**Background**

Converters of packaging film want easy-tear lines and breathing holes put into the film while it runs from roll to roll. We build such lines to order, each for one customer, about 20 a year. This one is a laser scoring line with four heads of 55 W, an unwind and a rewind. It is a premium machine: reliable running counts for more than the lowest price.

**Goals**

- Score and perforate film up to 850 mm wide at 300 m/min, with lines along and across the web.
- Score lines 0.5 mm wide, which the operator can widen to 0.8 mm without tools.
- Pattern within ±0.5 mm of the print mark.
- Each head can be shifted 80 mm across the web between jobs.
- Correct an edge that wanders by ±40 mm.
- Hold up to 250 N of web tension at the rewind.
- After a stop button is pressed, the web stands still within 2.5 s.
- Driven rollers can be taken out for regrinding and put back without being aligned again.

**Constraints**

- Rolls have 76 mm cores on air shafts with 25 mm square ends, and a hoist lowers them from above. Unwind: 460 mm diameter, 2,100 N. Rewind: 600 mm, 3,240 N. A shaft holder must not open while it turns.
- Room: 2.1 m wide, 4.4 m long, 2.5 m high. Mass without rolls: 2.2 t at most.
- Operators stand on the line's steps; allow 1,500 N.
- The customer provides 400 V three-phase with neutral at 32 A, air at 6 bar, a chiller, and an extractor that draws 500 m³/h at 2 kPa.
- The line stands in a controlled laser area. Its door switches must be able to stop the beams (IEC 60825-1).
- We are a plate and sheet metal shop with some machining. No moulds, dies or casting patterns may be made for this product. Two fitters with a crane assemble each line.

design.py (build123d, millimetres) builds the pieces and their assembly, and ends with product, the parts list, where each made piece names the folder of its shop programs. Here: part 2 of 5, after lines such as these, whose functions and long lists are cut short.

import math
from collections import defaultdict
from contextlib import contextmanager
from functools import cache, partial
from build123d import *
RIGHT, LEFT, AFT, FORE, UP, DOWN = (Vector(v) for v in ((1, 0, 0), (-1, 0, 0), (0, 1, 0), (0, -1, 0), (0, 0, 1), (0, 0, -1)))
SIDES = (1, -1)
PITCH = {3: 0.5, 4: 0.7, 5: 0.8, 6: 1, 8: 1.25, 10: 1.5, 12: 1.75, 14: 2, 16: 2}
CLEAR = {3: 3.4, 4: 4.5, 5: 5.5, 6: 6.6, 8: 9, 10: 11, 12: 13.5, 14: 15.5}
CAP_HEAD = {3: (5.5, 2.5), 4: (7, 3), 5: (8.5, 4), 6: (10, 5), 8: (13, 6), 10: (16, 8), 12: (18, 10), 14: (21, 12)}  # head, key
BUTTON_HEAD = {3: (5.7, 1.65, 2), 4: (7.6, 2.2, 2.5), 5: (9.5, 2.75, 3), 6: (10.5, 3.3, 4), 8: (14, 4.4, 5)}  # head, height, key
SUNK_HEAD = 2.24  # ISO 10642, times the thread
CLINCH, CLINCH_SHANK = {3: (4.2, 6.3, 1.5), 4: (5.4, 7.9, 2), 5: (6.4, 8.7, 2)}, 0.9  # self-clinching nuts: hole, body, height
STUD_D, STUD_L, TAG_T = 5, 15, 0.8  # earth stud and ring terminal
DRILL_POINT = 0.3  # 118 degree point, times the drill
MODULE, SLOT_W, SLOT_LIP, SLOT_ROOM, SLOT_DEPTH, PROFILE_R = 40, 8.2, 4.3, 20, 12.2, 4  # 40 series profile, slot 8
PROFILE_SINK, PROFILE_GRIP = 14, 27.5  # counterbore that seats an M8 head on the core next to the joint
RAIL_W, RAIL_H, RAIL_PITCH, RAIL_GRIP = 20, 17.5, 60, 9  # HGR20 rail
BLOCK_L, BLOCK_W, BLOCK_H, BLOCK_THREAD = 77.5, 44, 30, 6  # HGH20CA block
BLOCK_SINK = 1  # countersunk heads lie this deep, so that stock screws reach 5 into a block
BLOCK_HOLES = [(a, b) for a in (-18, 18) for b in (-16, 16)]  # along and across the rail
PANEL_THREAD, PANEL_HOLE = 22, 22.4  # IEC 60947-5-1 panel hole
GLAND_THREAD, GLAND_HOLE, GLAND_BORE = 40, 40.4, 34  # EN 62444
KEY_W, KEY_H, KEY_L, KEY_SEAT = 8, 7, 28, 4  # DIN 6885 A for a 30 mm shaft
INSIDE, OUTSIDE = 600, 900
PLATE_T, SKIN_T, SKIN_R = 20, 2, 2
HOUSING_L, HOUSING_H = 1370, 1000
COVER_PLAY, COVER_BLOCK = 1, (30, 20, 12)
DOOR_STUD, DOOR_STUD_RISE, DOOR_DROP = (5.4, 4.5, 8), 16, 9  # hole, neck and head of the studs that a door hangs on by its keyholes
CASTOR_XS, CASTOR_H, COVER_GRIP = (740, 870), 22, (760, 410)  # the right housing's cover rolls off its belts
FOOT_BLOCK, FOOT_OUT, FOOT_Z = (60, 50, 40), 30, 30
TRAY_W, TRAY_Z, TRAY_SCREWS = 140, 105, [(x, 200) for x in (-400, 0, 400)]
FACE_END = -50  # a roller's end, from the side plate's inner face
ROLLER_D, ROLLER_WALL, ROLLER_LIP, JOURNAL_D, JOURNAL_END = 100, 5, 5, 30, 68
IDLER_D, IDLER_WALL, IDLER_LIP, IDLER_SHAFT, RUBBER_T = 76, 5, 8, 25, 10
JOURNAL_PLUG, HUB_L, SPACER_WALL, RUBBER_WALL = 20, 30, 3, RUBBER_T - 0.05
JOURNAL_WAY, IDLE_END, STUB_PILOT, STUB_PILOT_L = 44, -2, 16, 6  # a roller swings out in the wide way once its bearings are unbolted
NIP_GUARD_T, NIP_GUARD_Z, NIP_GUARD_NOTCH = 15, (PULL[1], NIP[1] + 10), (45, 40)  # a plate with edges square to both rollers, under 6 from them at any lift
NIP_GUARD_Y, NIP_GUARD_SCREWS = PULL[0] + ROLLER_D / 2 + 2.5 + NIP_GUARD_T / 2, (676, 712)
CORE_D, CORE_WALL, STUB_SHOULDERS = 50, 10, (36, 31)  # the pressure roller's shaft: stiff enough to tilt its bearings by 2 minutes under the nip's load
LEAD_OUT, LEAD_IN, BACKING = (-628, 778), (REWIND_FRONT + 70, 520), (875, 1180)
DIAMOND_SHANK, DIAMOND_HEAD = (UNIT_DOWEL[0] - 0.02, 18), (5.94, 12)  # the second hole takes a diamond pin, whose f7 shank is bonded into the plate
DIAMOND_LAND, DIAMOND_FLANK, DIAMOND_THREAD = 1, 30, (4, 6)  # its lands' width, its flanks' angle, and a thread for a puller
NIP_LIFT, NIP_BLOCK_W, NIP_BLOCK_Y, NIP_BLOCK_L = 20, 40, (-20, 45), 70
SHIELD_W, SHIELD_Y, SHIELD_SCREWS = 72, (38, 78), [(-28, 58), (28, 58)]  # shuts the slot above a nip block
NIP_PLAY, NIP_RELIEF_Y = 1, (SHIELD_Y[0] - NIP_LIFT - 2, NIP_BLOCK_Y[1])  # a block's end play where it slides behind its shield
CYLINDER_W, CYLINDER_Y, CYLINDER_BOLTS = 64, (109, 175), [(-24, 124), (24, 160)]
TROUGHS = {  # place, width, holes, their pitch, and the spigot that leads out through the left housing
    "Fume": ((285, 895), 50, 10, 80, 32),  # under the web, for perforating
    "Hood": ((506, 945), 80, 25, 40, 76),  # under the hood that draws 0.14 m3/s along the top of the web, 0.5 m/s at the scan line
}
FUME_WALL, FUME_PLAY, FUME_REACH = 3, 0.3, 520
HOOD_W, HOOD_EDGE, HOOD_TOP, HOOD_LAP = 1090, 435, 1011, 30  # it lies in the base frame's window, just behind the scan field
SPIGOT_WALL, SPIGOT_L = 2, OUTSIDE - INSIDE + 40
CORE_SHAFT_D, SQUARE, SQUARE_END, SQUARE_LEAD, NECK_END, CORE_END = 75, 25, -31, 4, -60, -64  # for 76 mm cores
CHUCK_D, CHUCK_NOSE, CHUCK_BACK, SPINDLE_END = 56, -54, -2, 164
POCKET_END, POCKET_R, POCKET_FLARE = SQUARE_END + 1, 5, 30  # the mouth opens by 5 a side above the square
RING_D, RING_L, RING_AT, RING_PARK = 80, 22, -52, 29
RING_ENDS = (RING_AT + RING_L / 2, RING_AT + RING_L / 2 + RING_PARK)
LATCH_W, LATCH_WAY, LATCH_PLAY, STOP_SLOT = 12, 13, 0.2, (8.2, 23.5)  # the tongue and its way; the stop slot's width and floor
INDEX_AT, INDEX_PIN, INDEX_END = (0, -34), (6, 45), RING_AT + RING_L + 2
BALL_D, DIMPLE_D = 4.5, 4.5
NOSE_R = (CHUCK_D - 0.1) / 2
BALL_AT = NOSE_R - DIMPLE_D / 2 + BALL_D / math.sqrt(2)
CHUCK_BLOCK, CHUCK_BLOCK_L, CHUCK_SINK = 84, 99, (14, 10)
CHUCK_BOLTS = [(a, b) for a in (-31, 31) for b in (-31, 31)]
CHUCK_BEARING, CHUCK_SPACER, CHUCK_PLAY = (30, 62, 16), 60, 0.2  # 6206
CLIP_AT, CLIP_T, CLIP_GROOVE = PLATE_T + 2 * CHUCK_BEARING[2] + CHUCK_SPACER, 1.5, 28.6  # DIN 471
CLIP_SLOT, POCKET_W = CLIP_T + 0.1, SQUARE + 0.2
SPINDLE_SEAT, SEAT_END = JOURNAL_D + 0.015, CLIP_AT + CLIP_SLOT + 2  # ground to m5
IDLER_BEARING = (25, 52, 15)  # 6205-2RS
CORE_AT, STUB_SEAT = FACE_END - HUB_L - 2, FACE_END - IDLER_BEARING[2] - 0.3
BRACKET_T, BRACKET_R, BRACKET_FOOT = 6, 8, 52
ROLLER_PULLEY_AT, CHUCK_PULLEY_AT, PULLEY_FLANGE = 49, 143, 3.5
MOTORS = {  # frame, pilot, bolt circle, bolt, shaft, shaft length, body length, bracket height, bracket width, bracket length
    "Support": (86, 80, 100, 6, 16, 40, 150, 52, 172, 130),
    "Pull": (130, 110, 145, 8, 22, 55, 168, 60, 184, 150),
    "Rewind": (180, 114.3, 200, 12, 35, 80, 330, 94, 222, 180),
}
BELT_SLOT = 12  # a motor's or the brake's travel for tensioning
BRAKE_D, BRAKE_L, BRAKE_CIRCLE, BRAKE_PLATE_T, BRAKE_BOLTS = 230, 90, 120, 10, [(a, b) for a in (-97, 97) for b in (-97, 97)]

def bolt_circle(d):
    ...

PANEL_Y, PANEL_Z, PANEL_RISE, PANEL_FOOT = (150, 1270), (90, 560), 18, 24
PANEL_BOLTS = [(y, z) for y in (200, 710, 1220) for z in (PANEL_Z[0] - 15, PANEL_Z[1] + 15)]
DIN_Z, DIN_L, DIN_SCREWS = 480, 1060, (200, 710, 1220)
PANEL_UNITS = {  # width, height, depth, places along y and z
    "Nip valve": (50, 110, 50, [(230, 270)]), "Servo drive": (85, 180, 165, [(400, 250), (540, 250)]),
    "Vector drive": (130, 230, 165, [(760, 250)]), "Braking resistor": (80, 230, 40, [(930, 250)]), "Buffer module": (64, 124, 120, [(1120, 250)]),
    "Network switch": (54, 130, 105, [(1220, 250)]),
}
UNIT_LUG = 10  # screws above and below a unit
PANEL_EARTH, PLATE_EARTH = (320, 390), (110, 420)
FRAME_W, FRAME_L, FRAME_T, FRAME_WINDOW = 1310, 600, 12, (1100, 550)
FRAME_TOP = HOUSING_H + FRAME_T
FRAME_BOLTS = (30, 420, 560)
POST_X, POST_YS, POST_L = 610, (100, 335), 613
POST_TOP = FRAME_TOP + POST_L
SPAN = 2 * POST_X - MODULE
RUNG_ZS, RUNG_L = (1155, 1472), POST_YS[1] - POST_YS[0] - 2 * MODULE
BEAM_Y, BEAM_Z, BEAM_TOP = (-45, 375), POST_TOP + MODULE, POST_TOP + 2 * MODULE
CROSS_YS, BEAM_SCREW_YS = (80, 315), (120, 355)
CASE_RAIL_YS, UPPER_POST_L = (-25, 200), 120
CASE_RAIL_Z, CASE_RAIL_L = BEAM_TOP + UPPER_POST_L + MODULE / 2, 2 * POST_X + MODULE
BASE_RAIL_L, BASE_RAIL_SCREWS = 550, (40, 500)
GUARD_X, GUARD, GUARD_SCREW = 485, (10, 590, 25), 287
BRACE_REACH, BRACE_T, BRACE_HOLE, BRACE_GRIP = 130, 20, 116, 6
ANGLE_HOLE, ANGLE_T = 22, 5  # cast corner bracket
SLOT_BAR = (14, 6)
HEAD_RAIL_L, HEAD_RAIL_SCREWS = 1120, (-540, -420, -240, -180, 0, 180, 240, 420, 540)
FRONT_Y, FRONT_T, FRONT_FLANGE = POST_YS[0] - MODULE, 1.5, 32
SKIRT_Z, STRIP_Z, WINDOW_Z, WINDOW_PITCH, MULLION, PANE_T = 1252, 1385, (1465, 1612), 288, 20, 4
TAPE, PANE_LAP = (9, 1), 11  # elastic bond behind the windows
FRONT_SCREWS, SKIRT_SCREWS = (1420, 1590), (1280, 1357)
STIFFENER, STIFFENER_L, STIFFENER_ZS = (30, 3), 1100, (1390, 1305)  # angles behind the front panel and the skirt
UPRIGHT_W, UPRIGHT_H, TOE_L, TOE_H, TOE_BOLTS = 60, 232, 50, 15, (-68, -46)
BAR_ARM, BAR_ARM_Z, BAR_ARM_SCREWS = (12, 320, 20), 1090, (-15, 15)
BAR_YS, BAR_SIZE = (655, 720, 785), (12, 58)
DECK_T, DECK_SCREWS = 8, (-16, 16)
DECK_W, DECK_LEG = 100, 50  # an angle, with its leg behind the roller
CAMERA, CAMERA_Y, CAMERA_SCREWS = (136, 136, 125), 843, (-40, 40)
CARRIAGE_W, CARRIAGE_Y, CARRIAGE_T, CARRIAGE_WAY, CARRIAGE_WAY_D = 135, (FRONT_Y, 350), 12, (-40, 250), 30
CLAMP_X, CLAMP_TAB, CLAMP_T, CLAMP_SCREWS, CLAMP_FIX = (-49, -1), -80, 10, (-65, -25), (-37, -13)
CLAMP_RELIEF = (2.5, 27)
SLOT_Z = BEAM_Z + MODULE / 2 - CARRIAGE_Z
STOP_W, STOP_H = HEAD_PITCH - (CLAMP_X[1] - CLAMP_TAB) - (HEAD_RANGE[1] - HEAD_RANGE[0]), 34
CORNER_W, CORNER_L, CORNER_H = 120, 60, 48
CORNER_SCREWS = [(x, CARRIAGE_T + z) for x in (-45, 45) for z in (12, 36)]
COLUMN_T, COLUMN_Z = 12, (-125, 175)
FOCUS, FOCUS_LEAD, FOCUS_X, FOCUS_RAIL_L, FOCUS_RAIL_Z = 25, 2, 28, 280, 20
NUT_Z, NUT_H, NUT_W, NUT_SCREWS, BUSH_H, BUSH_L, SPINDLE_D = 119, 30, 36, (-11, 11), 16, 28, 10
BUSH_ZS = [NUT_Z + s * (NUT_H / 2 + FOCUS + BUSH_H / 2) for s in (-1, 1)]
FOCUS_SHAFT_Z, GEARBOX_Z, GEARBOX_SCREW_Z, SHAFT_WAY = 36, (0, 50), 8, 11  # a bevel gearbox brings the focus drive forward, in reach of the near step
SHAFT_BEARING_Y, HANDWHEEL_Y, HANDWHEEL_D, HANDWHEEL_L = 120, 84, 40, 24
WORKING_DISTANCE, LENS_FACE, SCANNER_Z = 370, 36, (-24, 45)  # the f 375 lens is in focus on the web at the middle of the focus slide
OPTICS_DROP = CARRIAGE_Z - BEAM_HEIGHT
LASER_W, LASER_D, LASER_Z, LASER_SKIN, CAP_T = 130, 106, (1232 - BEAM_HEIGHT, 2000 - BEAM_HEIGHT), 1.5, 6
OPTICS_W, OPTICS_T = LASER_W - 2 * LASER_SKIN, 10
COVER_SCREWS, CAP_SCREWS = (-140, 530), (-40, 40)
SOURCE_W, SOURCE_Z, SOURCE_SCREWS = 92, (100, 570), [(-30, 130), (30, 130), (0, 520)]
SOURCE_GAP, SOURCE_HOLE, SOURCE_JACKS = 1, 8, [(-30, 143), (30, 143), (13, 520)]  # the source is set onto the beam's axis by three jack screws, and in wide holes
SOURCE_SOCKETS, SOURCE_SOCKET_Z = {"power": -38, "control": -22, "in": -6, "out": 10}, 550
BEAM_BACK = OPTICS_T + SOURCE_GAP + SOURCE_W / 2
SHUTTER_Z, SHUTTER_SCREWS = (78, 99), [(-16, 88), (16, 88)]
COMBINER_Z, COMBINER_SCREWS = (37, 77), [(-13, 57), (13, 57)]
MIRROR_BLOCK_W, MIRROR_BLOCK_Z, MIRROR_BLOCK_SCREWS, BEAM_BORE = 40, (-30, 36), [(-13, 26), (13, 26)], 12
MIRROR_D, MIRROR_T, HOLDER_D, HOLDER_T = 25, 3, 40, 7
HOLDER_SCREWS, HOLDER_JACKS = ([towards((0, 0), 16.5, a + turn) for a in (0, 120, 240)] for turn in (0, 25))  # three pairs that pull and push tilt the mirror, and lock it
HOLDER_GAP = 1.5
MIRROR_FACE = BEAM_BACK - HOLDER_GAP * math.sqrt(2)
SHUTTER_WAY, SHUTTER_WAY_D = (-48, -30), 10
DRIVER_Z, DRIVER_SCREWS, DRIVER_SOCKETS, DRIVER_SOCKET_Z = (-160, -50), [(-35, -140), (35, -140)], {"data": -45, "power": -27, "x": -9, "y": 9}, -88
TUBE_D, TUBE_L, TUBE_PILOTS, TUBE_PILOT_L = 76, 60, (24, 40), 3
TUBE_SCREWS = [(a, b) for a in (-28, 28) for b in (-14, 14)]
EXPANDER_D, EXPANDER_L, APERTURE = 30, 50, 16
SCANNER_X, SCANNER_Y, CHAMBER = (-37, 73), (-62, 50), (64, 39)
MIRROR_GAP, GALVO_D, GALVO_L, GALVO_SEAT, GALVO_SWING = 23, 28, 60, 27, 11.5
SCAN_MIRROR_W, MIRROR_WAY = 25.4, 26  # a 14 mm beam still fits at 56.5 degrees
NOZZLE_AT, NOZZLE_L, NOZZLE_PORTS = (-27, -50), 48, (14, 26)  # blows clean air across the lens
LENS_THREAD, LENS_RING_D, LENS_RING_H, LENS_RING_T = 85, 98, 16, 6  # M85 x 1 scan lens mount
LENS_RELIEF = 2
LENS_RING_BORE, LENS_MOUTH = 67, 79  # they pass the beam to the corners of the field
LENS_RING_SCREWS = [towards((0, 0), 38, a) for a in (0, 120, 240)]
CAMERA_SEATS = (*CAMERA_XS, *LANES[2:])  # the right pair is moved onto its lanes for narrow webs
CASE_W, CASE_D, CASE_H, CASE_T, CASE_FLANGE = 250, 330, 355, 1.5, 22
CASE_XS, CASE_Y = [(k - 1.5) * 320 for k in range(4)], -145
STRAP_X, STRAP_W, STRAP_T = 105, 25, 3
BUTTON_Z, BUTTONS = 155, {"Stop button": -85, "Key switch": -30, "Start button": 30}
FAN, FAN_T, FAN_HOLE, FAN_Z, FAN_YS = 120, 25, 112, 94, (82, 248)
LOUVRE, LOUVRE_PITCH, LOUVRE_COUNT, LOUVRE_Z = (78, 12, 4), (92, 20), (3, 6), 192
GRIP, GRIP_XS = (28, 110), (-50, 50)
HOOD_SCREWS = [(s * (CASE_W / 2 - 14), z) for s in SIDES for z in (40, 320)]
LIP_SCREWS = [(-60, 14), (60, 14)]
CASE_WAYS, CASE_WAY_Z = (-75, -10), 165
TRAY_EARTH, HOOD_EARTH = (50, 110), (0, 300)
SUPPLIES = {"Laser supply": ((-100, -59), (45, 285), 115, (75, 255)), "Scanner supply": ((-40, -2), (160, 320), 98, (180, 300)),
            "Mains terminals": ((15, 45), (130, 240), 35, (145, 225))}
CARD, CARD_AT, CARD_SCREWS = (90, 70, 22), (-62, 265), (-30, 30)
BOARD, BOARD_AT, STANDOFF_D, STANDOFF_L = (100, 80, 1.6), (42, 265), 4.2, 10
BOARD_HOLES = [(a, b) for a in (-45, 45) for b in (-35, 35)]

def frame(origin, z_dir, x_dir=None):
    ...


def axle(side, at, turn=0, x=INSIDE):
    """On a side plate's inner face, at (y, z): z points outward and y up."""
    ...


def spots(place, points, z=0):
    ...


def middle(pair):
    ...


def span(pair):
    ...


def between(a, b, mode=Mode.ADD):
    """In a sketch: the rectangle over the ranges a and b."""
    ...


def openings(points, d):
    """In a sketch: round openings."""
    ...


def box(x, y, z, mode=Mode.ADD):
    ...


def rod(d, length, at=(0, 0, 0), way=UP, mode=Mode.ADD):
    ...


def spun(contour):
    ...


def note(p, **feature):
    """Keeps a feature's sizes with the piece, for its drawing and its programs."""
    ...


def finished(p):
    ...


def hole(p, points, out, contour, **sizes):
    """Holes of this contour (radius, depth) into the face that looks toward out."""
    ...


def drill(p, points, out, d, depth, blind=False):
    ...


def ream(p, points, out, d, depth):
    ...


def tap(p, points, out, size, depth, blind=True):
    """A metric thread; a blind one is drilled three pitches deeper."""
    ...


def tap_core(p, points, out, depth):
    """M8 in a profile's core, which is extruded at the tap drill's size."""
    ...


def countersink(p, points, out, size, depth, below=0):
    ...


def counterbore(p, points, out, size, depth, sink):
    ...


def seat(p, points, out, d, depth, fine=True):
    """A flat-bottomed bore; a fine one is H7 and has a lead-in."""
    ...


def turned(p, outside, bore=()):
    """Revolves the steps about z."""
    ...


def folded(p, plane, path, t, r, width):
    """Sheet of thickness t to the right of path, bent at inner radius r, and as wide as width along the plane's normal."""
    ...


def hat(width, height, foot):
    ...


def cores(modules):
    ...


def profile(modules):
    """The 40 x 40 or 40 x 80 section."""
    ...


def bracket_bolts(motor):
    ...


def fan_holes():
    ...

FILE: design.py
def make_foot_block():
    with BuildPart() as p:
        with BuildSketch():
            between((0, FOOT_BLOCK[0]), (-FOOT_BLOCK[1] / 2, FOOT_BLOCK[1] / 2))
        extrude(amount=FOOT_BLOCK[2])
        tap(p, [(FOOT_OUT, 0, FOOT_BLOCK[2])], UP, 16, FOOT_BLOCK[2], blind=False)
    return finished(p)


def make_cable_trough():
    with BuildPart() as p:
        folded(p, Plane.YZ.offset(5 - INSIDE), [(TRAY_W, TRAY_Z + 40), (TRAY_W, TRAY_Z), (0, TRAY_Z), (0, TRAY_SCREWS[0][1] + 15)], SKIN_T, SKIN_R, 2 * INSIDE - 10)
        for x, z in TRAY_SCREWS:
            rod(CLEAR[5], SKIN_T, (x, 0, z), AFT, Mode.SUBTRACT)
    return finished(p)


def unit_screws():
    return [(y, z + s * (h / 2 + UNIT_LUG)) for _, h, _, places in PANEL_UNITS.values() for y, z in places for s in SIDES]


def panel_nuts():
    return unit_screws() + [(y, DIN_Z) for y in DIN_SCREWS]


def make_control_panel():
    """Its z points outward from the left plate, its x is the machine's -y."""
    with BuildPart() as p:
        path = [(a + middle(PANEL_Z), b + SKIN_T * (b == 0)) for a, b in hat(span(PANEL_Z), PANEL_RISE, PANEL_FOOT)]
        folded(p, Plane.YZ.offset(-PANEL_Y[1]), path, SKIN_T, SKIN_R, span(PANEL_Y))
        for y, z in PANEL_BOLTS:
            rod(CLEAR[6], SKIN_T, (-y, z, 0), UP, Mode.SUBTRACT)
        drill(p, [(-y, z, PANEL_RISE) for y, z in panel_nuts()], UP, CLINCH[4][0], SKIN_T)
        drill(p, [(-PANEL_EARTH[0], PANEL_EARTH[1], PANEL_RISE)], UP, STUD_D, SKIN_T)
    return finished(p)


# ================================================================ Rollers, chucks and drives
def make_tube(d, wall, length):
    with BuildPart() as p:
        with BuildSketch():
            Circle(d / 2)
            Circle(d / 2 - wall, mode=Mode.SUBTRACT)
        extrude(amount=length / 2, both=True)
    return finished(p)


FACE_L = 2 * (INSIDE + FACE_END)
make_roller_tube = partial(make_tube, ROLLER_D, ROLLER_WALL, FACE_L - 2 * ROLLER_LIP)
make_idler_tube = partial(make_tube, IDLER_D, IDLER_WALL, FACE_L - 2 * IDLER_LIP)
make_pressure_tube = partial(make_tube, IDLER_D, IDLER_WALL, FACE_L - 2 * IDLER_LIP)  # of steel: it bows 0.14 under the nip's 1260 N
make_pressure_core = partial(make_tube, CORE_D, CORE_WALL, 2 * (INSIDE + CORE_AT))
make_rubber_cover = partial(make_tube, IDLER_D + 2 * RUBBER_T, RUBBER_WALL, FACE_L - 2 * IDLER_LIP)  # the coverer grinds it true, the pressure roller's with 0.3 of crown
make_idler_spacer = partial(make_tube, 32, SPACER_WALL, -FACE_END - 0.5)


def make_spigot(name):
    return make_tube(TROUGHS[name][-1], SPIGOT_WALL, SPIGOT_L)


def keyway(p, at):
    with BuildSketch(Plane((0, JOURNAL_D / 2 - KEY_SEAT, at), UP, AFT), mode=Mode.PRIVATE) as slot:
        SlotOverall(KEY_L, KEY_W)
    extrude(slot.sketch, KEY_SEAT + 1, mode=Mode.SUBTRACT)
    note(p, kind="keyway", at=at, floor=JOURNAL_D / 2 - KEY_SEAT, w=KEY_W, length=KEY_L)


def centre_hole(p, z):
    hole(p, [(0, 0, z)], UP, [(3, 0), (0, 3 * math.sqrt(3))], kind="centre", d=6)


def journal(p, end):
    """Its plug centres it in the roller's tube, and its lip is welded to the tube's end."""
    lip = FACE_END - ROLLER_LIP
    turned(p, [(ROLLER_D - 2 * ROLLER_WALL - 0.05, lip - JOURNAL_PLUG, lip), (ROLLER_D, lip, FACE_END),
               (JOURNAL_D + 6, FACE_END, FACE_END + 8), (JOURNAL_D - 0.03, FACE_END + 8, end)])


def make_roller_journal():
    with BuildPart() as p:
        journal(p, JOURNAL_END)
        centre_hole(p, JOURNAL_END)
        keyway(p, ROLLER_PULLEY_AT)
    return finished(p)


def make_idle_journal():
    """It ends short of the side plate, and takes the encoder's stub."""
    with BuildPart() as p:
        journal(p, IDLE_END)
        seat(p, [(0, 0, IDLE_END)], UP, STUB_PILOT, STUB_PILOT_L + 0.5)
        tap(p, [(0, 0, IDLE_END - STUB_PILOT_L - 0.5)], UP, 8, 16)
    return finished(p)


def make_encoder_stub():
    with BuildPart() as p:
        turned(p, [(STUB_PILOT - 0.03, IDLE_END - STUB_PILOT_L, IDLE_END), (JOURNAL_D - 0.03, IDLE_END, JOURNAL_END)])
        drill(p, [(0, 0, JOURNAL_END)], UP, CLEAR[8], JOURNAL_END - IDLE_END + STUB_PILOT_L)
    return finished(p)


def make_idler_hub():
    """The bearing's outer ring turns, so its seat is N7, with a shoulder."""
    _, outer, width = IDLER_BEARING
    lip, end = FACE_END - IDLER_LIP, FACE_END - HUB_L
    with BuildPart() as p:
        turned(p, [(IDLER_D - 2 * IDLER_WALL - 0.2, end, lip), (IDLER_D, lip, FACE_END)], [(outer - 7, end, FACE_END - width), (outer - 0.02, FACE_END - width, FACE_END)])
    return finished(p)


def make_idler_shaft():
    """The bearings' inner rings stand still, and slide on."""
    with BuildPart() as p:
        with BuildSketch():
            Circle((IDLER_SHAFT - 0.02) / 2)
        extrude(amount=INSIDE, both=True)
        for side in SIDES:
            tap(p, [(0, 0, side * INSIDE)], UP * side, 10, 24)
    return finished(p)


def make_pressure_stub():
    """Its plug centres it in the core, to whose end it is welded."""
    collar, shoulder = STUB_SHOULDERS
    with BuildPart() as p:
        turned(p, [(CORE_D - 2 * CORE_WALL - 0.1, CORE_AT - HUB_L, CORE_AT), (collar, CORE_AT, STUB_SEAT - 5), (shoulder, STUB_SEAT - 5, STUB_SEAT), (IDLER_SHAFT - 0.02, STUB_SEAT, 0)])
        tap(p, [(0, 0, 0)], UP, 10, 24)
    return finished(p)


def make_nip_guard():
    """Its lower corners clear the pull roller's bearings."""
    (low, high), (width, height) = NIP_GUARD_Z, NIP_GUARD_NOTCH
    with BuildPart() as p:
        with BuildSketch(Plane.XZ):
            between((-INSIDE, INSIDE), (low + height, high))
            between((width - INSIDE, INSIDE - width), (low, high))
        extrude(amount=NIP_GUARD_T / 2, both=True)
        for side in SIDES:
            tap(p, [(side * INSIDE, 0, z) for z in NIP_GUARD_SCREWS], RIGHT * side, 6, 17)
    return finished(p)


def make_nip_block():
    with BuildPart() as p:
        with BuildSketch():
            between((-NIP_BLOCK_W / 2, NIP_BLOCK_W / 2), NIP_BLOCK_Y)
        extrude(amount=NIP_BLOCK_L)
        box((-NIP_BLOCK_W / 2, NIP_BLOCK_W / 2), NIP_RELIEF_Y, (0, NIP_PLAY), Mode.SUBTRACT)
        drill(p, [(0, 0, NIP_BLOCK_L)], UP, CLEAR[10], NIP_BLOCK_L)
        tap(p, [(0, NIP_BLOCK_Y[1], PLATE_T + CYLINDER_W / 2)], AFT, 12, 24)
    return finished(p)


def make_nip_shield():
    with BuildPart() as p:
        with BuildSketch():
            with Locations((0, middle(SHIELD_Y))):
                RectangleRounded(SHIELD_W, span(SHIELD_Y), 4)
            openings(SHIELD_SCREWS, CLEAR[5])
        extrude(amount=SKIN_T)
    return finished(p)


def make_trough(name):
    _, width, d, pitch, _ = TROUGHS[name]
    with BuildPart() as p:
        with BuildSketch(Plane.YZ):
            Rectangle(width, width)
            Rectangle(width - 2 * FUME_WALL, width - 2 * FUME_WALL, mode=Mode.SUBTRACT)
        extrude(amount=INSIDE - FUME_PLAY, both=True)
        drill(p, [(x, 0, width / 2) for x in range(-FUME_REACH, FUME_REACH + 1, pitch)], UP, d, FUME_WALL)
        drill(p, [(s * (INSIDE - ANGLE_HOLE), 0, -width / 2) for s in SIDES], DOWN, CLEAR[6], FUME_WALL)
    return finished(p)


def make_fume_hood():
    """From its trough's axis: it stands on the trough's back, and reaches forward over the web where that leaves the rear roller."""
    (y, z), width, *_ = TROUGHS["Hood"]
    back, top = width / 2 + SKIN_T, HOOD_TOP - z
    with BuildPart() as p:
        folded(p, Plane.YZ.offset(-HOOD_W / 2), [(HOOD_EDGE - y, top), (back, top), (back, width / 2 - HOOD_LAP)], SKIN_T, 2 * SKIN_R, HOOD_W)
    return finished(p)


def make_chuck_block():
    """Its bore opens toward the side plate, which shuts the bearings in."""
    _, outer, width = CHUCK_BEARING
    depth = 2 * width + CHUCK_SPACER + CHUCK_PLAY
    with BuildPart() as p:
        with BuildSketch():
            RectangleRounded(CHUCK_BLOCK, CHUCK_BLOCK, 4)
        extrude(amount=CHUCK_BLOCK_L)
        seat(p, [(0, 0, 0)], DOWN, outer, depth)
        seat(p, [(0, 0, CHUCK_BLOCK_L)], UP, outer - 10, CHUCK_BLOCK_L - depth, fine=False)
        counterbore(p, [(a, b, CHUCK_BLOCK_L) for a, b in CHUCK_BOLTS], UP, 8, CHUCK_BLOCK_L, CHUCK_SINK)
    return finished(p)


def make_chuck_spindle():
    groove = CLIP_AT + CLIP_SLOT
    with BuildPart() as p:
        turned(p, [(2 * NOSE_R, CHUCK_NOSE, CHUCK_BACK), (JOURNAL_D + 7, CHUCK_BACK, PLATE_T), (SPINDLE_SEAT, PLATE_T, SEAT_END), (JOURNAL_D - 0.03, SEAT_END, SPINDLE_END)])
        add(spun([(CLIP_GROOVE / 2, CLIP_AT), (JOURNAL_D, CLIP_AT), (JOURNAL_D, groove), (CLIP_GROOVE / 2, groove)]), mode=Mode.SUBTRACT)
        centre_hole(p, SPINDLE_END)
        keyway(p, CHUCK_PULLEY_AT)
        for y, taper in ((-SQUARE / 2, 0), (SQUARE / 2, -POCKET_FLARE)):
            with BuildSketch(Plane((0, y, POCKET_END), UP, AFT)):
                RectangleRounded(2 * (POCKET_END - CHUCK_NOSE), POCKET_W, POCKET_R, align=(Align.MAX, Align.CENTER))
            extrude(amount=SQUARE, taper=taper, mode=Mode.SUBTRACT)
        with BuildSketch(Plane((0, SQUARE / 2, middle((CHUCK_NOSE, 0))), UP, AFT)):
            SlotCenterToCenter(-CHUCK_NOSE, LATCH_WAY)
        extrude(amount=SQUARE, mode=Mode.SUBTRACT)
        with BuildSketch(Plane((STOP_SLOT[1], 0, middle(RING_ENDS)), UP, RIGHT)):
            SlotCenterToCenter(RING_PARK, STOP_SLOT[0])
        extrude(amount=NOSE_R, mode=Mode.SUBTRACT)
        dimple = [(DIMPLE_D / 2, 0), (1, DIMPLE_D / 2 - 1), (1, 2.5), (0, 2.5 + 2 * DRILL_POINT)]
        hole(p, [(-NOSE_R, 0, z) for z in RING_ENDS], LEFT, dimple, kind="hole", d=2, depth=2.5, blind=True, sink=DIMPLE_D)
    return finished(p)


def make_bearing_spacer():
    with BuildPart() as p:
        turned(p, [(CHUCK_BEARING[1] - 0.2, 0, CHUCK_SPACER)], [(CHUCK_BEARING[1] - 8, 0, CHUCK_SPACER)])
    return finished(p)


def make_latch_ring():
    wall = (RING_D - CHUCK_D) / 2 + 1
    with BuildPart() as p:
        turned(p, [(RING_D, 0, RING_L)], [(CHUCK_D, 0, RING_L)])
        countersink(p, [(0, RING_D / 2, RING_L / 2)], AFT, 6, wall, BLOCK_SINK)
        for side in SIDES:
            tap(p, [(side * RING_D / 2, 0, RING_L / 2)], RIGHT * side, 8, wall, blind=False)
        drill(p, [(*INDEX_AT, RING_L)], UP, CLEAR[INDEX_PIN[0]], RING_L)
    return finished(p)


def make_latch_tongue():
    """Its back lies in the ring's bore."""
    face = SQUARE / 2 + LATCH_PLAY
    with BuildPart() as p:
        with BuildSketch():
            Circle(CHUCK_D / 2)
            between((-LATCH_W / 2, LATCH_W / 2), (face, CHUCK_D), Mode.INTERSECT)
        extrude(amount=RING_L)
        tap(p, [(0, face, RING_L / 2)], FORE, 6, CHUCK_D / 2 - face, blind=False)
    return finished(p)


def motor_bolts(motor):
    return bolt_circle(MOTORS[motor][2])


def make_motor_bracket(motor):
    """A bridge on the side plate; its slots tension the belt."""
    _, pilot, _, bolt, *_, height, width, length = MOTORS[motor]
    with BuildPart() as p:
        folded(p, Plane.XZ.offset(-length / 2), [(a, b or BRACKET_T) for a, b in hat(width, height, BRACKET_FOOT)], BRACKET_T, BRACKET_R, length)
        rod(pilot + 0.4, height, mode=Mode.SUBTRACT)
        with BuildSketch():
            with Locations(*bracket_bolts(motor)):
                SlotCenterToCenter(BELT_SLOT, CLEAR[8], rotation=90)
        extrude(amount=BRACKET_T, mode=Mode.SUBTRACT)
        if bolt > BRACKET_T:
            for a, b in motor_bolts(motor):
                rod(CLEAR[bolt], height, (a, b, 0), mode=Mode.SUBTRACT)
        else:
            tap(p, [(a, b, height) for a, b in motor_bolts(motor)], UP, bolt, BRACKET_T, blind=False)
    return finished(p)


def make_brake_plate():
    """Its slots tension the belt."""
    with BuildPart() as p:
        with BuildSketch():
            RectangleRounded(BRAKE_D, BRAKE_D, 10)
            with Locations(*BRAKE_BOLTS):
                SlotCenterToCenter(BELT_SLOT, CLEAR[8], rotation=90, mode=Mode.SUBTRACT)
        extrude(amount=BRAKE_PLATE_T)
        countersink(p, [(a, b, 0) for a, b in bolt_circle(BRAKE_CIRCLE)], DOWN, 8, BRAKE_PLATE_T)
    return finished(p)


# ================================================================ Gantry
def make_base_frame():
    with BuildPart() as p:
        with BuildSketch():
            between((-FRAME_W / 2, FRAME_W / 2), (0, FRAME_L))
            with Locations((0, FRAME_L / 2)):
                RectangleRounded(*FRAME_WINDOW, 6, mode=Mode.SUBTRACT)
        extrude(amount=FRAME_T)
        drill(p, [(s * POST_X, y, FRAME_T) for s in SIDES for y in FRAME_BOLTS], UP, CLEAR[8], FRAME_T)
        countersink(p, [(s * POST_X, y + b, 0) for s in SIDES for y in POST_YS for _, b in cores(2)], DOWN, 8, FRAME_T)
        countersink(p, [(s * GUARD_X, FRAME_L / 2 + k * GUARD_SCREW, 0) for s in SIDES for k in SIDES], DOWN, 5, FRAME_T)
        tap(p, [(s * (POST_X - MODULE), y, FRAME_T) for s in SIDES for y in BASE_RAIL_SCREWS], UP, 8, FRAME_T, blind=False)
    return finished(p)


def make_web_guard():
    with BuildPart() as p:
        with BuildSketch():
            Rectangle(*GUARD[:2])
        extrude(amount=GUARD[2])
        tap(p, [(0, k * GUARD_SCREW, 0) for k in SIDES], DOWN, 5, 14)
    return finished(p)


def make_profile(modules, length, tapped=True, sunk=()):
    """A profile along z, its long side along y. sunk: (place, the way its head faces) of each screw that passes through."""
    with BuildPart() as p:
        extrude(profile(modules), length)
        if tapped:
            tap_core(p, [(*c, 0) for c in cores(modules)], DOWN, 25)
            tap_core(p, [(*c, length) for c in cores(modules)], UP, 25)
        for at, out in sunk:
            depth = MODULE * (modules if out.Y else 1)
            counterbore(p, [at], out, 8, depth, (PROFILE_SINK, depth - PROFILE_GRIP))
    return finished(p)


make_post = partial(make_profile, 2, POST_L, sunk=[((0, -MODULE, z + b - FRAME_TOP), FORE) for z in RUNG_ZS for _, b in cores(2)])
make_rung = partial(make_profile, 2, RUNG_L)
make_cross_beam = partial(make_profile, 2, SPAN)
make_upper_post = partial(make_profile, 1, UPPER_POST_L)
make_rail_tie = partial(make_profile, 1, span(CASE_RAIL_YS) - MODULE)
make_base_rail = partial(make_profile, 1, BASE_RAIL_L, False, [((0, MODULE / 2, y), AFT) for y in BASE_RAIL_SCREWS])
make_case_rail = partial(make_profile, 1, CASE_RAIL_L, False, [((0, MODULE / 2, CASE_RAIL_L / 2 + s * POST_X), AFT) for s in SIDES])


def make_side_beam(side):
    """It lies with its z along the machine's y, its y up and its x to the left."""
    return make_profile(2, span(BEAM_Y), False, [((-side * MODULE / 2, b, y - BEAM_Y[0]), LEFT * side) for y in CROSS_YS for _, b in cores(2)]
                        + [((0, MODULE, y - BEAM_Y[0]), AFT) for y in BEAM_SCREW_YS] + [((0, -MODULE, y - BEAM_Y[0]), FORE) for y in CASE_RAIL_YS])


def make_brace():
    """It runs slantwise across the corner between the faces x = 0 and z = 0."""
    near = BRACE_REACH - BRACE_T * math.sqrt(2)
    with BuildPart() as p:
        with BuildSketch(Plane.XZ):
            Polygon((near, 0), (BRACE_REACH, 0), (0, BRACE_REACH), (0, near), align=None)
        extrude(amount=MODULE / 2, both=True)
        rise = BRACE_REACH - BRACE_HOLE + 8
        counterbore(p, [(BRACE_HOLE, 0, rise)], UP, 6, rise, (12, rise - BRACE_GRIP))
        counterbore(p, [(rise, 0, BRACE_HOLE)], RIGHT, 6, rise, (12, rise - BRACE_GRIP))
    return finished(p)


def make_slot_bar(length, size, places):
    """It lies in a slot under the lips; z = 0 is the profile's face."""
    with BuildPart() as p:
        with BuildSketch(Plane.XY.offset(-SLOT_LIP)):
            Rectangle(length, SLOT_BAR[0])
        extrude(amount=-SLOT_BAR[1])
        tap(p, [(x, 0, -SLOT_LIP) for x in places], UP, size, SLOT_BAR[1], blind=False)
    return finished(p)


make_nut_bar = partial(make_slot_bar, HEAD_RAIL_L, 5, HEAD_RAIL_SCREWS)

make_clamp_bar = partial(make_slot_bar, span(CLAMP_SCREWS) + 20, 6, [x - middle(CLAMP_SCREWS) for x in CLAMP_SCREWS])


def front_sheet(p, z, screws):
    """A sheet between the front posts, with a flange back along each."""
    path = [(-SPAN / 2, FRONT_FLANGE), (-SPAN / 2, 0), (SPAN / 2, 0), (SPAN / 2, FRONT_FLANGE)]
    folded(p, Plane.XY.offset(z[0]), path[::-1], FRONT_T, FRONT_T, span(z))
    for height in screws:
        rod(CLEAR[6], SPAN, (-SPAN / 2, MODULE / 2, height), RIGHT, Mode.SUBTRACT)


def make_front_panel():
    with BuildPart() as p:
        front_sheet(p, (STRIP_Z, POST_TOP - 1), FRONT_SCREWS)
        with BuildSketch(Plane.XZ):
            with Locations((0, middle(WINDOW_Z))), GridLocations(WINDOW_PITCH, 0, 4, 1):
                RectangleRounded(WINDOW_PITCH - MULLION, span(WINDOW_Z), 2)
        extrude(amount=-FRONT_T, mode=Mode.SUBTRACT)
    return finished(p)


def make_skirt():
    with BuildPart() as p:
        front_sheet(p, (SKIRT_Z, STRIP_Z), SKIRT_SCREWS)
    return finished(p)


def make_stiffener():
    leg, wall = STIFFENER
    with BuildPart() as p:
        with BuildSketch(Plane.YZ):
            between((0, leg), (0, wall))
            between((0, wall), (0, leg))
        extrude(amount=STIFFENER_L / 2, both=True)
    return finished(p)


def make_window_pane():
    with BuildPart() as p:
        with BuildSketch(Plane.XZ):
            RectangleRounded(4 * WINDOW_PITCH + 4, span(WINDOW_Z) + 2 * PANE_LAP, 3)
        extrude(amount=PANE_T, dir=AFT)
    return finished(p)


def make_head_stop():
    with BuildPart() as p:
        with BuildSketch(Plane.XZ):
            RectangleRounded(STOP_W, STOP_H, 4)
        extrude(amount=CLAMP_T)
        drill(p, [(0, -CLAMP_T, 0)], FORE, CLEAR[6], CLAMP_T)
    return finished(p)


# ================================================================ Inspection station
def make_upright():
    with BuildPart() as p:
        with BuildSketch(Plane.YZ):
            between((-UPRIGHT_W / 2, UPRIGHT_W / 2), (0, UPRIGHT_H))
            between((-UPRIGHT_W / 2 - TOE_L, 0), (0, TOE_H))
        extrude(amount=PLATE_T / 2, both=True)
        drill(p, [(0, y, TOE_H) for y in TOE_BOLTS], UP, CLEAR[8], TOE_H)
        drill(p, [(PLATE_T / 2, 0, BACKING[1] - HOUSING_H)], RIGHT, CLEAR[10], PLATE_T)
        drill(p, [(PLATE_T / 2, y, BAR_ARM_Z - HOUSING_H) for y in BAR_ARM_SCREWS], RIGHT, CLEAR[6], PLATE_T)
        tap(p, [(0, y, UPRIGHT_H) for y in DECK_SCREWS], UP, 6, 14)
    return finished(p)


def make_bar_arm():
    t, length, h = BAR_ARM
    with BuildPart() as p:
        with BuildSketch(Plane.YZ):
            between((UPRIGHT_W / 2 - length, UPRIGHT_W / 2), (-h / 2, h / 2))
        extrude(amount=t / 2, both=True)
        tap(p, [(t / 2, y, 0) for y in BAR_ARM_SCREWS], RIGHT, 6, t, blind=False)
        tap(p, [(0, y - BACKING[0], h / 2) for y in BAR_YS], UP, 4, 10)
    return finished(p)


def deck_section():
    front, back, low = -UPRIGHT_W / 2, DECK_W - UPRIGHT_W / 2, DECK_T - DECK_LEG
    return [(front, 0), (back - DECK_T, 0), (back - DECK_T, low), (back, low), (back, DECK_T), (front, DECK_T)]


def make_camera_deck():
    with BuildPart() as p:
        with BuildSketch(Plane.YZ):
            Polygon(*deck_section(), align=None)
        extrude(amount=INSIDE + PLATE_T, both=True)
        countersink(p, [(s * (INSIDE + PLATE_T / 2), y, DECK_T) for s in SIDES for y in DECK_SCREWS], UP, 6, DECK_T)
        countersink(p, [(x + a, 0, 0) for x in CAMERA_SEATS for a in CAMERA_SCREWS], DOWN, 5, DECK_T)
    return finished(p)


# ================================================================ Laser head
def make_carriage_plate():
    with BuildPart() as p:
        with BuildSketch():
            between((-CARRIAGE_W / 2, CARRIAGE_W / 2), CARRIAGE_Y)
            openings([CARRIAGE_WAY], CARRIAGE_WAY_D)
        extrude(amount=CARRIAGE_T)
        countersink(p, [(a, CROSS_YS[0] + b, CARRIAGE_T) for a, b in BLOCK_HOLES if b > 0], UP, 5, CARRIAGE_T, BLOCK_SINK)
        drill(p, [(a, CROSS_YS[1] + b, CARRIAGE_T) for a, b in BLOCK_HOLES], UP, CLEAR[5], CARRIAGE_T)
        countersink(p, [(FOCUS_X + a, SHAFT_BEARING_Y, 0) for a in NUT_SCREWS], DOWN, 5, CARRIAGE_T)
        tap(p, [(x, CARRIAGE_Y[0], CARRIAGE_T / 2) for x in CLAMP_FIX], FORE, 5, 14)
    return finished(p)


def make_clamp_bracket():
    with BuildPart() as p:
        with BuildSketch(Plane.XZ) as outline:
            between(CLAMP_X, (SLOT_Z - STOP_H / 2, CARRIAGE_T))
            between((CLAMP_TAB, CLAMP_X[1]), (SLOT_Z - STOP_H / 2, SLOT_Z + STOP_H / 2))
            fillet(outline.vertices(), 3)
        extrude(amount=CLAMP_T)
        box(CLAMP_X, (-CLAMP_RELIEF[0], 0), (-CLAMP_RELIEF[1], 0), Mode.SUBTRACT)  # clears the guide block
        drill(p, [(x, -CLAMP_T, SLOT_Z) for x in CLAMP_SCREWS], FORE, CLEAR[6], CLAMP_T)
        drill(p, [(x, -CLAMP_T, CARRIAGE_T / 2) for x in CLAMP_FIX], FORE, CLEAR[5], CLAMP_T)
    return finished(p)


def make_corner_block():
    front = CARRIAGE_Y[1] - CORNER_L
    with BuildPart() as p:
        with BuildSketch(Plane.XY.offset(CARRIAGE_T)):
            between((-CORNER_W / 2, CORNER_W / 2), (front, CARRIAGE_Y[1]))
        extrude(amount=CORNER_H)
        drill(p, [(a, CROSS_YS[1] + b, CARRIAGE_T + CORNER_H) for a, b in BLOCK_HOLES], UP, CLEAR[5], CORNER_H)
        drill(p, [(x, front, z) for x, z in CORNER_SCREWS], FORE, CLEAR[6], CORNER_L)
        drill(p, [(FOCUS_X, front, FOCUS_SHAFT_Z)], FORE, SHAFT_WAY, CORNER_L)
    return finished(p)


def make_column():
    with BuildPart() as p:
        with BuildSketch(Plane.XZ):
            between((-CORNER_W / 2, CORNER_W / 2), COLUMN_Z)
        extrude(amount=COLUMN_T, dir=AFT)
        tap(p, [(x, 0, z) for x, z in CORNER_SCREWS], FORE, 6, COLUMN_T, blind=False)
        tap(p, [(-FOCUS_X, 0, FOCUS_RAIL_Z + 2 * k * RAIL_PITCH) for k in (-1, 0, 1)], FORE, 5, COLUMN_T, blind=False)
        drill(p, [(FOCUS_X + a, 0, z) for z in BUSH_ZS for a in NUT_SCREWS], FORE, CLEAR[5], COLUMN_T)
        drill(p, [(FOCUS_X, 0, FOCUS_SHAFT_Z)], FORE, SHAFT_WAY, COLUMN_T)
        countersink(p, [(FOCUS_X + a, 0, GEARBOX_SCREW_Z) for a in NUT_SCREWS], FORE, 5, COLUMN_T)
    return finished(p)


def make_bearing_block(height):
    with BuildPart() as p:
        with BuildSketch():
            between((-NUT_W / 2, NUT_W / 2), (0, height + BUSH_L - BLOCK_H / 2))
        extrude(amount=BUSH_H / 2, both=True)
        ream(p, [(0, height, BUSH_H / 2)], UP, SPINDLE_D, BUSH_H)
        tap(p, [(a, 0, 0) for a in NUT_SCREWS], FORE, 5, 10)
    return finished(p)


make_screw_bearing = partial(make_bearing_block, BLOCK_H / 2)
make_shaft_bearing = partial(make_bearing_block, FOCUS_SHAFT_Z - CARRIAGE_T)

FOCUS_BLOCK_SCREWS = [(-FOCUS_X + b, OPTICS_DROP + FOCUS_RAIL_Z + s * RAIL_PITCH + a) for s in SIDES for a, b in BLOCK_HOLES]
FOCUS_NUT_SCREWS = [(FOCUS_X + a, OPTICS_DROP + NUT_Z) for a in NUT_SCREWS]


def make_optical_plate():
    with BuildPart() as p:
        with BuildSketch(Plane.XZ):
            between((-OPTICS_W / 2, OPTICS_W / 2), LASER_Z)
            for sockets, z in ((SOURCE_SOCKETS, SOURCE_SOCKET_Z), (DRIVER_SOCKETS, DRIVER_SOCKET_Z)):
                ends = min(sockets.values()), max(sockets.values())
                with Locations((middle(ends), z)):
                    SlotCenterToCenter(span(ends), 18, mode=Mode.SUBTRACT)
        extrude(amount=OPTICS_T, dir=AFT)
        ream(p, [(0, 0, 0)], FORE, TUBE_PILOTS[0], OPTICS_T)
        countersink(p, [(x, OPTICS_T, z) for x, z in FOCUS_BLOCK_SCREWS + FOCUS_NUT_SCREWS], AFT, 5, OPTICS_T, BLOCK_SINK)
        countersink(p, [(x, 0, z) for x, z in MIRROR_BLOCK_SCREWS], FORE, 4, OPTICS_T)
        drill(p, [(x, 0, z) for x, z in SOURCE_SCREWS], FORE, SOURCE_HOLE, OPTICS_T)
        tap(p, [(x, 0, z) for x, z in SOURCE_JACKS], FORE, 6, OPTICS_T, blind=False)
        drill(p, [(SHUTTER_WAY[0], 0, SHUTTER_WAY[1])], FORE, SHUTTER_WAY_D, OPTICS_T)
        drill(p, [(x, 0, z) for x, z in TUBE_SCREWS], FORE, CLEAR[5], OPTICS_T)
        drill(p, [(x, 0, z) for x, z in SHUTTER_SCREWS + COMBINER_SCREWS + DRIVER_SCREWS], FORE, CLEAR[4], OPTICS_T)
        for side, end in zip(SIDES, LASER_Z[::-1]):
            tap(p, [(side * OPTICS_W / 2, OPTICS_T / 2, z) for z in COVER_SCREWS], RIGHT * side, 4, 10)
            tap(p, [(x, OPTICS_T / 2, end) for x in CAP_SCREWS], UP * side, 4, 12)
    return finished(p)


MIRROR_PLACE = frame((0, BEAM_BACK, 0), (0, 1, -1), RIGHT)


def make_mirror_block():
    low, high = MIRROR_BLOCK_Z
    with BuildPart() as p:
        with BuildSketch(Plane.YZ):
            Polygon((OPTICS_T, low), (MIRROR_FACE + low, low), (MIRROR_FACE - low, -low), (MIRROR_FACE - low, high), (OPTICS_T, high), align=None)
        extrude(amount=MIRROR_BLOCK_W / 2, both=True)
        drill(p, [(0, BEAM_BACK, high)], UP, BEAM_BORE, high + BEAM_BORE / 2 + 1)
        drill(p, [(0, OPTICS_T, 0)], FORE, BEAM_BORE + 1, BEAM_BACK - OPTICS_T + BEAM_BORE / 2 + 1)
        tap(p, [(x, OPTICS_T, z) for x, z in MIRROR_BLOCK_SCREWS], FORE, 4, 12)
        tap(p, spots(MIRROR_PLACE, HOLDER_SCREWS, -HOLDER_GAP), Plane(MIRROR_PLACE).z_dir, 3, 7)
    return finished(p)


def make_mirror_holder():
    with BuildPart() as p:
        turned(p, [(HOLDER_D, 0, HOLDER_T)], [(MIRROR_D + 0.2, 0, MIRROR_T), (MIRROR_D - 9, MIRROR_T, HOLDER_T)])
        drill(p, [(a, b, HOLDER_T) for a, b in HOLDER_SCREWS], UP, CLEAR[3], HOLDER_T)
        tap(p, [(a, b, HOLDER_T) for a, b in HOLDER_JACKS], UP, 3, HOLDER_T, blind=False)
    return finished(p)


def make_beam_tube():
    end = TUBE_L + TUBE_PILOT_L
    with BuildPart() as p:
        turned(p, [(TUBE_PILOTS[0] - 0.05, -TUBE_PILOT_L, 0), (TUBE_D, 0, TUBE_L), (TUBE_PILOTS[1] - 0.05, TUBE_L, end)],
               [(APERTURE, -TUBE_PILOT_L, end - EXPANDER_L), (EXPANDER_D, end - EXPANDER_L, end)])
        drill(p, [(a, b, TUBE_L) for a, b in TUBE_SCREWS], UP, CLEAR[5], TUBE_L)
    return finished(p)


GALVO_SCREWS = [((SCANNER_X[0], 0, SCANNER_Z[1] - 13), LEFT, -SCANNER_X[0]), ((MIRROR_GAP, SCANNER_Y[0] + 13, SCANNER_Z[1]), UP, SCANNER_Z[1])]  # mouth, way, depth to the axis


def make_scanner_block():
    """The first mirror stands at its origin."""
    (front, back), (low, high) = SCANNER_Y, SCANNER_Z
    with BuildPart() as p:
        with BuildSketch(Plane.XY.offset(low)):
            with Locations((middle(SCANNER_X), middle(SCANNER_Y))):
                RectangleRounded(span(SCANNER_X), span(SCANNER_Y), 3)
        extrude(amount=span(SCANNER_Z))
        seat(p, [(MIRROR_GAP, 0, low)], DOWN, *CHAMBER, fine=False)
        for at, out, wall in (((0, 0, high), UP, high + 10), ((MIRROR_GAP, front, 0), FORE, -front - CHAMBER[0] / 2 + 4)):
            seat(p, [at], out, GALVO_D, GALVO_SEAT)
            seat(p, [at], out, MIRROR_WAY, wall, fine=False)
        seat(p, [(0, back, 0)], AFT, TUBE_PILOTS[1], TUBE_PILOT_L + 0.5)
        drill(p, [(0, back, 0)], AFT, APERTURE, back - 9)
        tap(p, [(a, back, b) for a, b in TUBE_SCREWS], AFT, 5, 12)
        tap(p, [(MIRROR_GAP + a, -b, low) for a, b in LENS_RING_SCREWS], DOWN, 3, 8)
        tap(p, [(*NOZZLE_AT, low)], DOWN, 5, 8)
        for at, out, depth in GALVO_SCREWS:
            tap(p, [at], out, 6, depth - GALVO_D / 2 + 1, blind=False)
    return finished(p)


def make_lens_ring():
    relief = LENS_RING_T + LENS_RELIEF
    with BuildPart() as p:
        turned(p, [(LENS_RING_D, 0, LENS_RING_H)], [(LENS_RING_BORE, 0, LENS_RING_T), (LENS_THREAD + 0.4, LENS_RING_T, relief), (LENS_THREAD, relief, LENS_RING_H)])
        countersink(p, [(a, b, LENS_RING_T) for a, b in LENS_RING_SCREWS], UP, 3, LENS_RING_T)
        note(p, kind="thread", male=False, d=LENS_THREAD, pitch=1, ends=((0, 0, LENS_RING_H), (0, 0, relief)))
    return finished(p)


def make_laser_cover():
    with BuildPart() as p:
        folded(p, Plane.XY.offset(LASER_Z[0]), [(-LASER_W / 2, -2), (-LASER_W / 2, LASER_D), (LASER_W / 2, LASER_D), (LASER_W / 2, -2)], LASER_SKIN, 2, span(LASER_Z))
        for z in COVER_SCREWS:
            rod(CLEAR[4], LASER_W, (-LASER_W / 2, OPTICS_T / 2, z), RIGHT, Mode.SUBTRACT)
    return finished(p)


def make_laser_cap():
    with BuildPart() as p:
        with BuildSketch():
            with Locations((0, LASER_D / 2 - 1)):
                RectangleRounded(LASER_W, LASER_D + 2, 3.5)
        extrude(amount=CAP_T)
        countersink(p, [(x, OPTICS_T / 2, CAP_T) for x in CAP_SCREWS], UP, 4, CAP_T)
    return finished(p)


# ================================================================ Control case
def make_case_hood():
    inner = CASE_W - 2 * CASE_T
    with BuildPart() as p:
        folded(p, Plane.YZ.offset(-inner / 2), [(CASE_FLANGE, SKIN_T), (0, SKIN_T), (0, CASE_H), (CASE_D - 2 * CASE_T, CASE_H)], CASE_T, CASE_T, inner)
        for x in BUTTONS.values():
            rod(PANEL_HOLE, CASE_T, (x, 0, BUTTON_Z), AFT, Mode.SUBTRACT)
        with BuildSketch(Plane.XY.offset(CASE_H)):
            with Locations(*[(x, CASE_D / 2) for x in GRIP_XS]):
                RectangleRounded(*GRIP, 4)
        extrude(amount=-CASE_T, mode=Mode.SUBTRACT)
        drill(p, [(x, y, SKIN_T) for x, y in LIP_SCREWS], DOWN, CLINCH[3][0], CASE_T)
        drill(p, [(*HOOD_EARTH, CASE_H)], UP, STUD_D, CASE_T)
    return finished(p)


def louvre():
    """A hood on z = 0 that opens toward -y."""
    length, w, h = LOUVRE
    a, b, c, d = (-length / 2, -w / 2, 0), (length / 2, -w / 2, 0), (length / 2, w / 2, 0), (-length / 2, w / 2, 0)
    e, f = (-length / 2 + h, -w / 2, h), (length / 2 - h, -w / 2, h)
    return Solid(Shell([Face(Wire.make_polygon(corners)) for corners in ((d, c, b, a), (a, b, f, e), (b, c, f), (c, d, e, f), (d, a, e))])).fix()


def louvre_places():
    return [(CASE_D / 2 + (i - 1) * LOUVRE_PITCH[0], LOUVRE_Z + k * LOUVRE_PITCH[1]) for i in range(LOUVRE_COUNT[0]) for k in range(LOUVRE_COUNT[1])]


def make_case_side(side):
    """The right side carries the fans."""
    x = side * CASE_W / 2
    with BuildPart() as p:
        folded(p, Plane.XY, [(x - side * CASE_FLANGE, CASE_D), (x, CASE_D), (x, 0)][::side], CASE_T, CASE_T, CASE_H)
        for a, z in HOOD_SCREWS:
            rod(CLEAR[4], CASE_T, (a, CASE_D, z), FORE, Mode.SUBTRACT)
        if side > 0:
            with BuildSketch(Plane.YZ.offset(x)):
                with Locations(*[(y, FAN_Z) for y in FAN_YS]):
                    fan_holes()
            extrude(amount=-CASE_T, mode=Mode.SUBTRACT)
        for depth, mode in ((0, Mode.ADD), (CASE_T, Mode.SUBTRACT)):
            with Locations(*[axle(side, at, x=CASE_W / 2 - depth) for at in louvre_places()]):
                add(louvre(), mode=mode)
    return finished(p)


def make_case_tray():
    width, back = CASE_W - 7, CASE_D - CASE_T
    with BuildPart() as p:
        folded(p, Plane.YZ.offset(-width / 2), [(back, CASE_H - CASE_T), (back, 0), (0, 0)], SKIN_T, SKIN_R, width)
        with BuildSketch():
            with Locations(*[(middle(x), y) for x, _, _, ys in SUPPLIES.values() for y in ys]):
                Circle(CLEAR[4] / 2)
            with Locations(*LIP_SCREWS):
                Circle(CLEAR[3] / 2)
        extrude(amount=SKIN_T, mode=Mode.SUBTRACT)
        with BuildSketch(Plane.XZ.offset(-back)):
            with Locations(*[(x, CASE_WAY_Z) for x in CASE_WAYS]):
                Circle(GLAND_HOLE / 2)
            with Locations(*[(CARD_AT[0] + a, CARD_AT[1]) for a in CARD_SCREWS]):
                Circle(CLEAR[4] / 2)
        extrude(amount=SKIN_T, mode=Mode.SUBTRACT)
        drill(p, [(BOARD_AT[0] + a, back, BOARD_AT[1] + b) for a, b in BOARD_HOLES], AFT, STANDOFF_D, SKIN_T)
        drill(p, [(x, back, z) for x, z in HOOD_SCREWS], AFT, CLINCH[4][0], SKIN_T)
        drill(p, [(TRAY_EARTH[0], back, TRAY_EARTH[1])], AFT, STUD_D, SKIN_T)
    return finished(p)


def make_case_strap():
    """It hooks over the front case rail and lies on the rear one."""
    front, rear = CASE_RAIL_YS[0] - MODULE / 2 - STRAP_T - CASE_Y, CASE_RAIL_YS[1] - CASE_Y
    slot = -STRAP_T - MODULE / 2
    with BuildPart() as p:
        folded(p, Plane.YZ.offset(-STRAP_W / 2), [(front, slot - 12), (front, 0), (rear + 15, 0)], STRAP_T, STRAP_T, STRAP_W)
        rod(CLEAR[6], STRAP_T, (0, front, slot), AFT, Mode.SUBTRACT)
        rod(CLEAR[6], STRAP_T, (0, rear, 0), DOWN, Mode.SUBTRACT)
    return finished(p)


def make_interface_board():
    with BuildPart() as p:
        with BuildSketch():
            Rectangle(*BOARD[:2])
            openings(BOARD_HOLES, 3.2)
        extrude(amount=BOARD[2])
    return finished(p)


# ================================================================ Bought parts
def socket(key, top, depth):
    with BuildSketch(Plane.XY.offset(top), mode=Mode.PRIVATE) as hexagon:
        RegularPolygon(key / 2, 6, major_radius=False)
    extrude(hexagon.sketch, -depth, mode=Mode.SUBTRACT)


def make_screw(kind, d, length):
    with BuildPart() as p:
        if kind == "Cap screw":
            (head, key), top = CAP_HEAD[d], d
            crown = [(d / 2, 0), (head / 2, 0), (head / 2, top), (0, top)]
        elif kind == "Button screw":
            head, top, key = BUTTON_HEAD[d]
            crown = [(d / 2, 0), (head / 2, 0), (0.45 * head, 0.45 * top), (0.62 * key, top), (0, top)]
        elif kind == "Countersunk screw":
            head, top, key = SUNK_HEAD * d, 0, BUTTON_HEAD[d][2]
            crown = [(d / 2, (d - head) / 2), (head / 2, 0), (0, 0)]
        else:
            top, key, crown = 0, d / 2, [(d / 2, 0), (0, 0)]
        add(spun([(0, -length), (d / 2, -length), *crown]))
        socket(key, top, 0.35 * d)
    return finished(p)


def make_ring(bore, outside, length):
    with BuildPart() as p:
        rod(outside, length)
        rod(bore, length, mode=Mode.SUBTRACT)
    return finished(p)


def bearing_ring(size, outer):
    bore, outside, width = size
    race = bore + 0.32 * (outside - bore)
    return partial(make_ring, *((race + 0.1, outside) if outer else (bore, race)), width)


def make_circlip():
    with BuildPart() as p:
        rod(JOURNAL_D + 7, CLIP_T)
        rod(CLIP_GROOVE, CLIP_T, mode=Mode.SUBTRACT)
        box((-2, 2), (0, JOURNAL_D), (0, CLIP_T), Mode.SUBTRACT)
    return finished(p)


def make_key():
    with BuildPart() as p:
        with BuildSketch(Plane((0, JOURNAL_D / 2 - KEY_SEAT, 0), UP, AFT)):
            SlotOverall(KEY_L, KEY_W)
        extrude(amount=KEY_H)
    return finished(p)


def make_levelling_foot(height=95):
    with BuildPart() as p:
        add(spun([(0, 0), (27, 0), (27, 6), (12, 14), (8, 14), (8, height), (0, height)]))
        socket(8, height, 8)
        note(p, kind="thread", male=True, d=16, pitch=2, ends=((0, 0, 14), (0, 0, height)))
    return finished(p)


def make_dowel(d, length):
    end = 0.1 * d
    with BuildPart() as p:
        add(spun([(0, 0), (d / 2 - end, 0), (d / 2, end), (d / 2, length - end), (d / 2 - end, length), (0, length)]))
    return finished(p)


def make_diamond_pin():
    """From the shank's end. The head bears on two lands, along y, and is relieved along x."""
    (d, shank), (head, reach), slope = DIAMOND_SHANK, DIAMOND_HEAD, math.tan(math.radians(DIAMOND_FLANK))
    waist = (DIAMOND_LAND + slope * math.sqrt(head ** 2 - DIAMOND_LAND ** 2)) / 2
    with BuildPart() as p:
        turned(p, [(d, 0, shank), (head, shank, shank + reach)])
        with BuildSketch(Plane.XY.offset(shank)):
            Circle(d)
            Polygon((waist, 0), (0, waist / slope), (-waist, 0), (0, -waist / slope), align=None, mode=Mode.SUBTRACT)
        extrude(amount=reach, mode=Mode.SUBTRACT)
        tap(p, [(0, 0, 0)], DOWN, *DIAMOND_THREAD)
    return finished(p)


def make_castor():
    with BuildPart() as p:
        with Locations((0, 0, 6)):
            Sphere(6)
        rod(20, CASTOR_H - 4, (0, 0, 4))
        rod(6, COVER_BLOCK[2], (0, 0, CASTOR_H))
        note(p, kind="thread", male=True, d=6, pitch=PITCH[6], ends=((0, 0, CASTOR_H), (0, 0, CASTOR_H + COVER_BLOCK[2])))
    return finished(p)


def make_door_stud():
    hole_r, neck, head = (d / 2 for d in DOOR_STUD)
    shank, gap = hole_r + 0.04, SKIN_T + 0.3
    with BuildPart() as p:
        add(spun([(0, -SKIN_T), (shank, -SKIN_T), (shank, 0), (neck, 0), (neck, gap), (head, gap), (head, gap + 1.5), (0, gap + 1.5)]))
    return finished(p)


def make_plunger():
    """From the chuck's axis, along z."""
    ends = (CHUCK_D / 2 + 0.1, RING_D / 2)
    with BuildPart() as p:
        rod(8, span(ends), (0, 0, ends[0]))
        rod(BALL_D + 0.1, BALL_D + 0.5, (0, 0, ends[0]), mode=Mode.SUBTRACT)
        socket(4, ends[1], 3)
        note(p, kind="thread", male=True, d=8, pitch=PITCH[8], ends=[(0, 0, z) for z in ends])
    return finished(p)


def make_plunger_ball():
    with BuildPart() as p:
        with Locations((0, 0, BALL_AT)):
            Sphere(BALL_D / 2)
    return finished(p)


def make_rail(length, holes, height=RAIL_H, grip=RAIL_GRIP):
    with BuildPart() as p:
        box((-length / 2, length / 2), (-RAIL_W / 2, RAIL_W / 2), (0, height))
        for s in SIDES:
            box((-length / 2, length / 2), (s * (RAIL_W / 2 - 2), s * RAIL_W / 2), (height - 8.5, height - 3.5), Mode.SUBTRACT)
        counterbore(p, [((k - (holes - 1) / 2) * RAIL_PITCH, 0, height) for k in range(holes)], UP, 5, height, (9.5, height - grip))
    return finished(p)


def make_guide_block(size=(BLOCK_L, BLOCK_W, BLOCK_H), rail=RAIL_H, holes=BLOCK_HOLES, thread=BLOCK_THREAD):
    (length, width, height), half, seals = size, RAIL_W / 2 + 0.05, 13.5
    with BuildPart() as p:
        box((seals - length / 2, length / 2 - seals), (-width / 2, width / 2), (4.6, height))
        box((-length / 2, length / 2), (0.5 - width / 2, width / 2 - 0.5), (5, height - 1))
        box((-length, length), (-half, half), (0, rail + 0.05), Mode.SUBTRACT)
        for s in SIDES:
            box((-length / 2, length / 2), (s * (half - 2), s * half), (rail - 8.45, rail - 3.55))
        tap(p, [(a, b, height) for a, b in holes], UP, 5, thread)
    return finished(p)
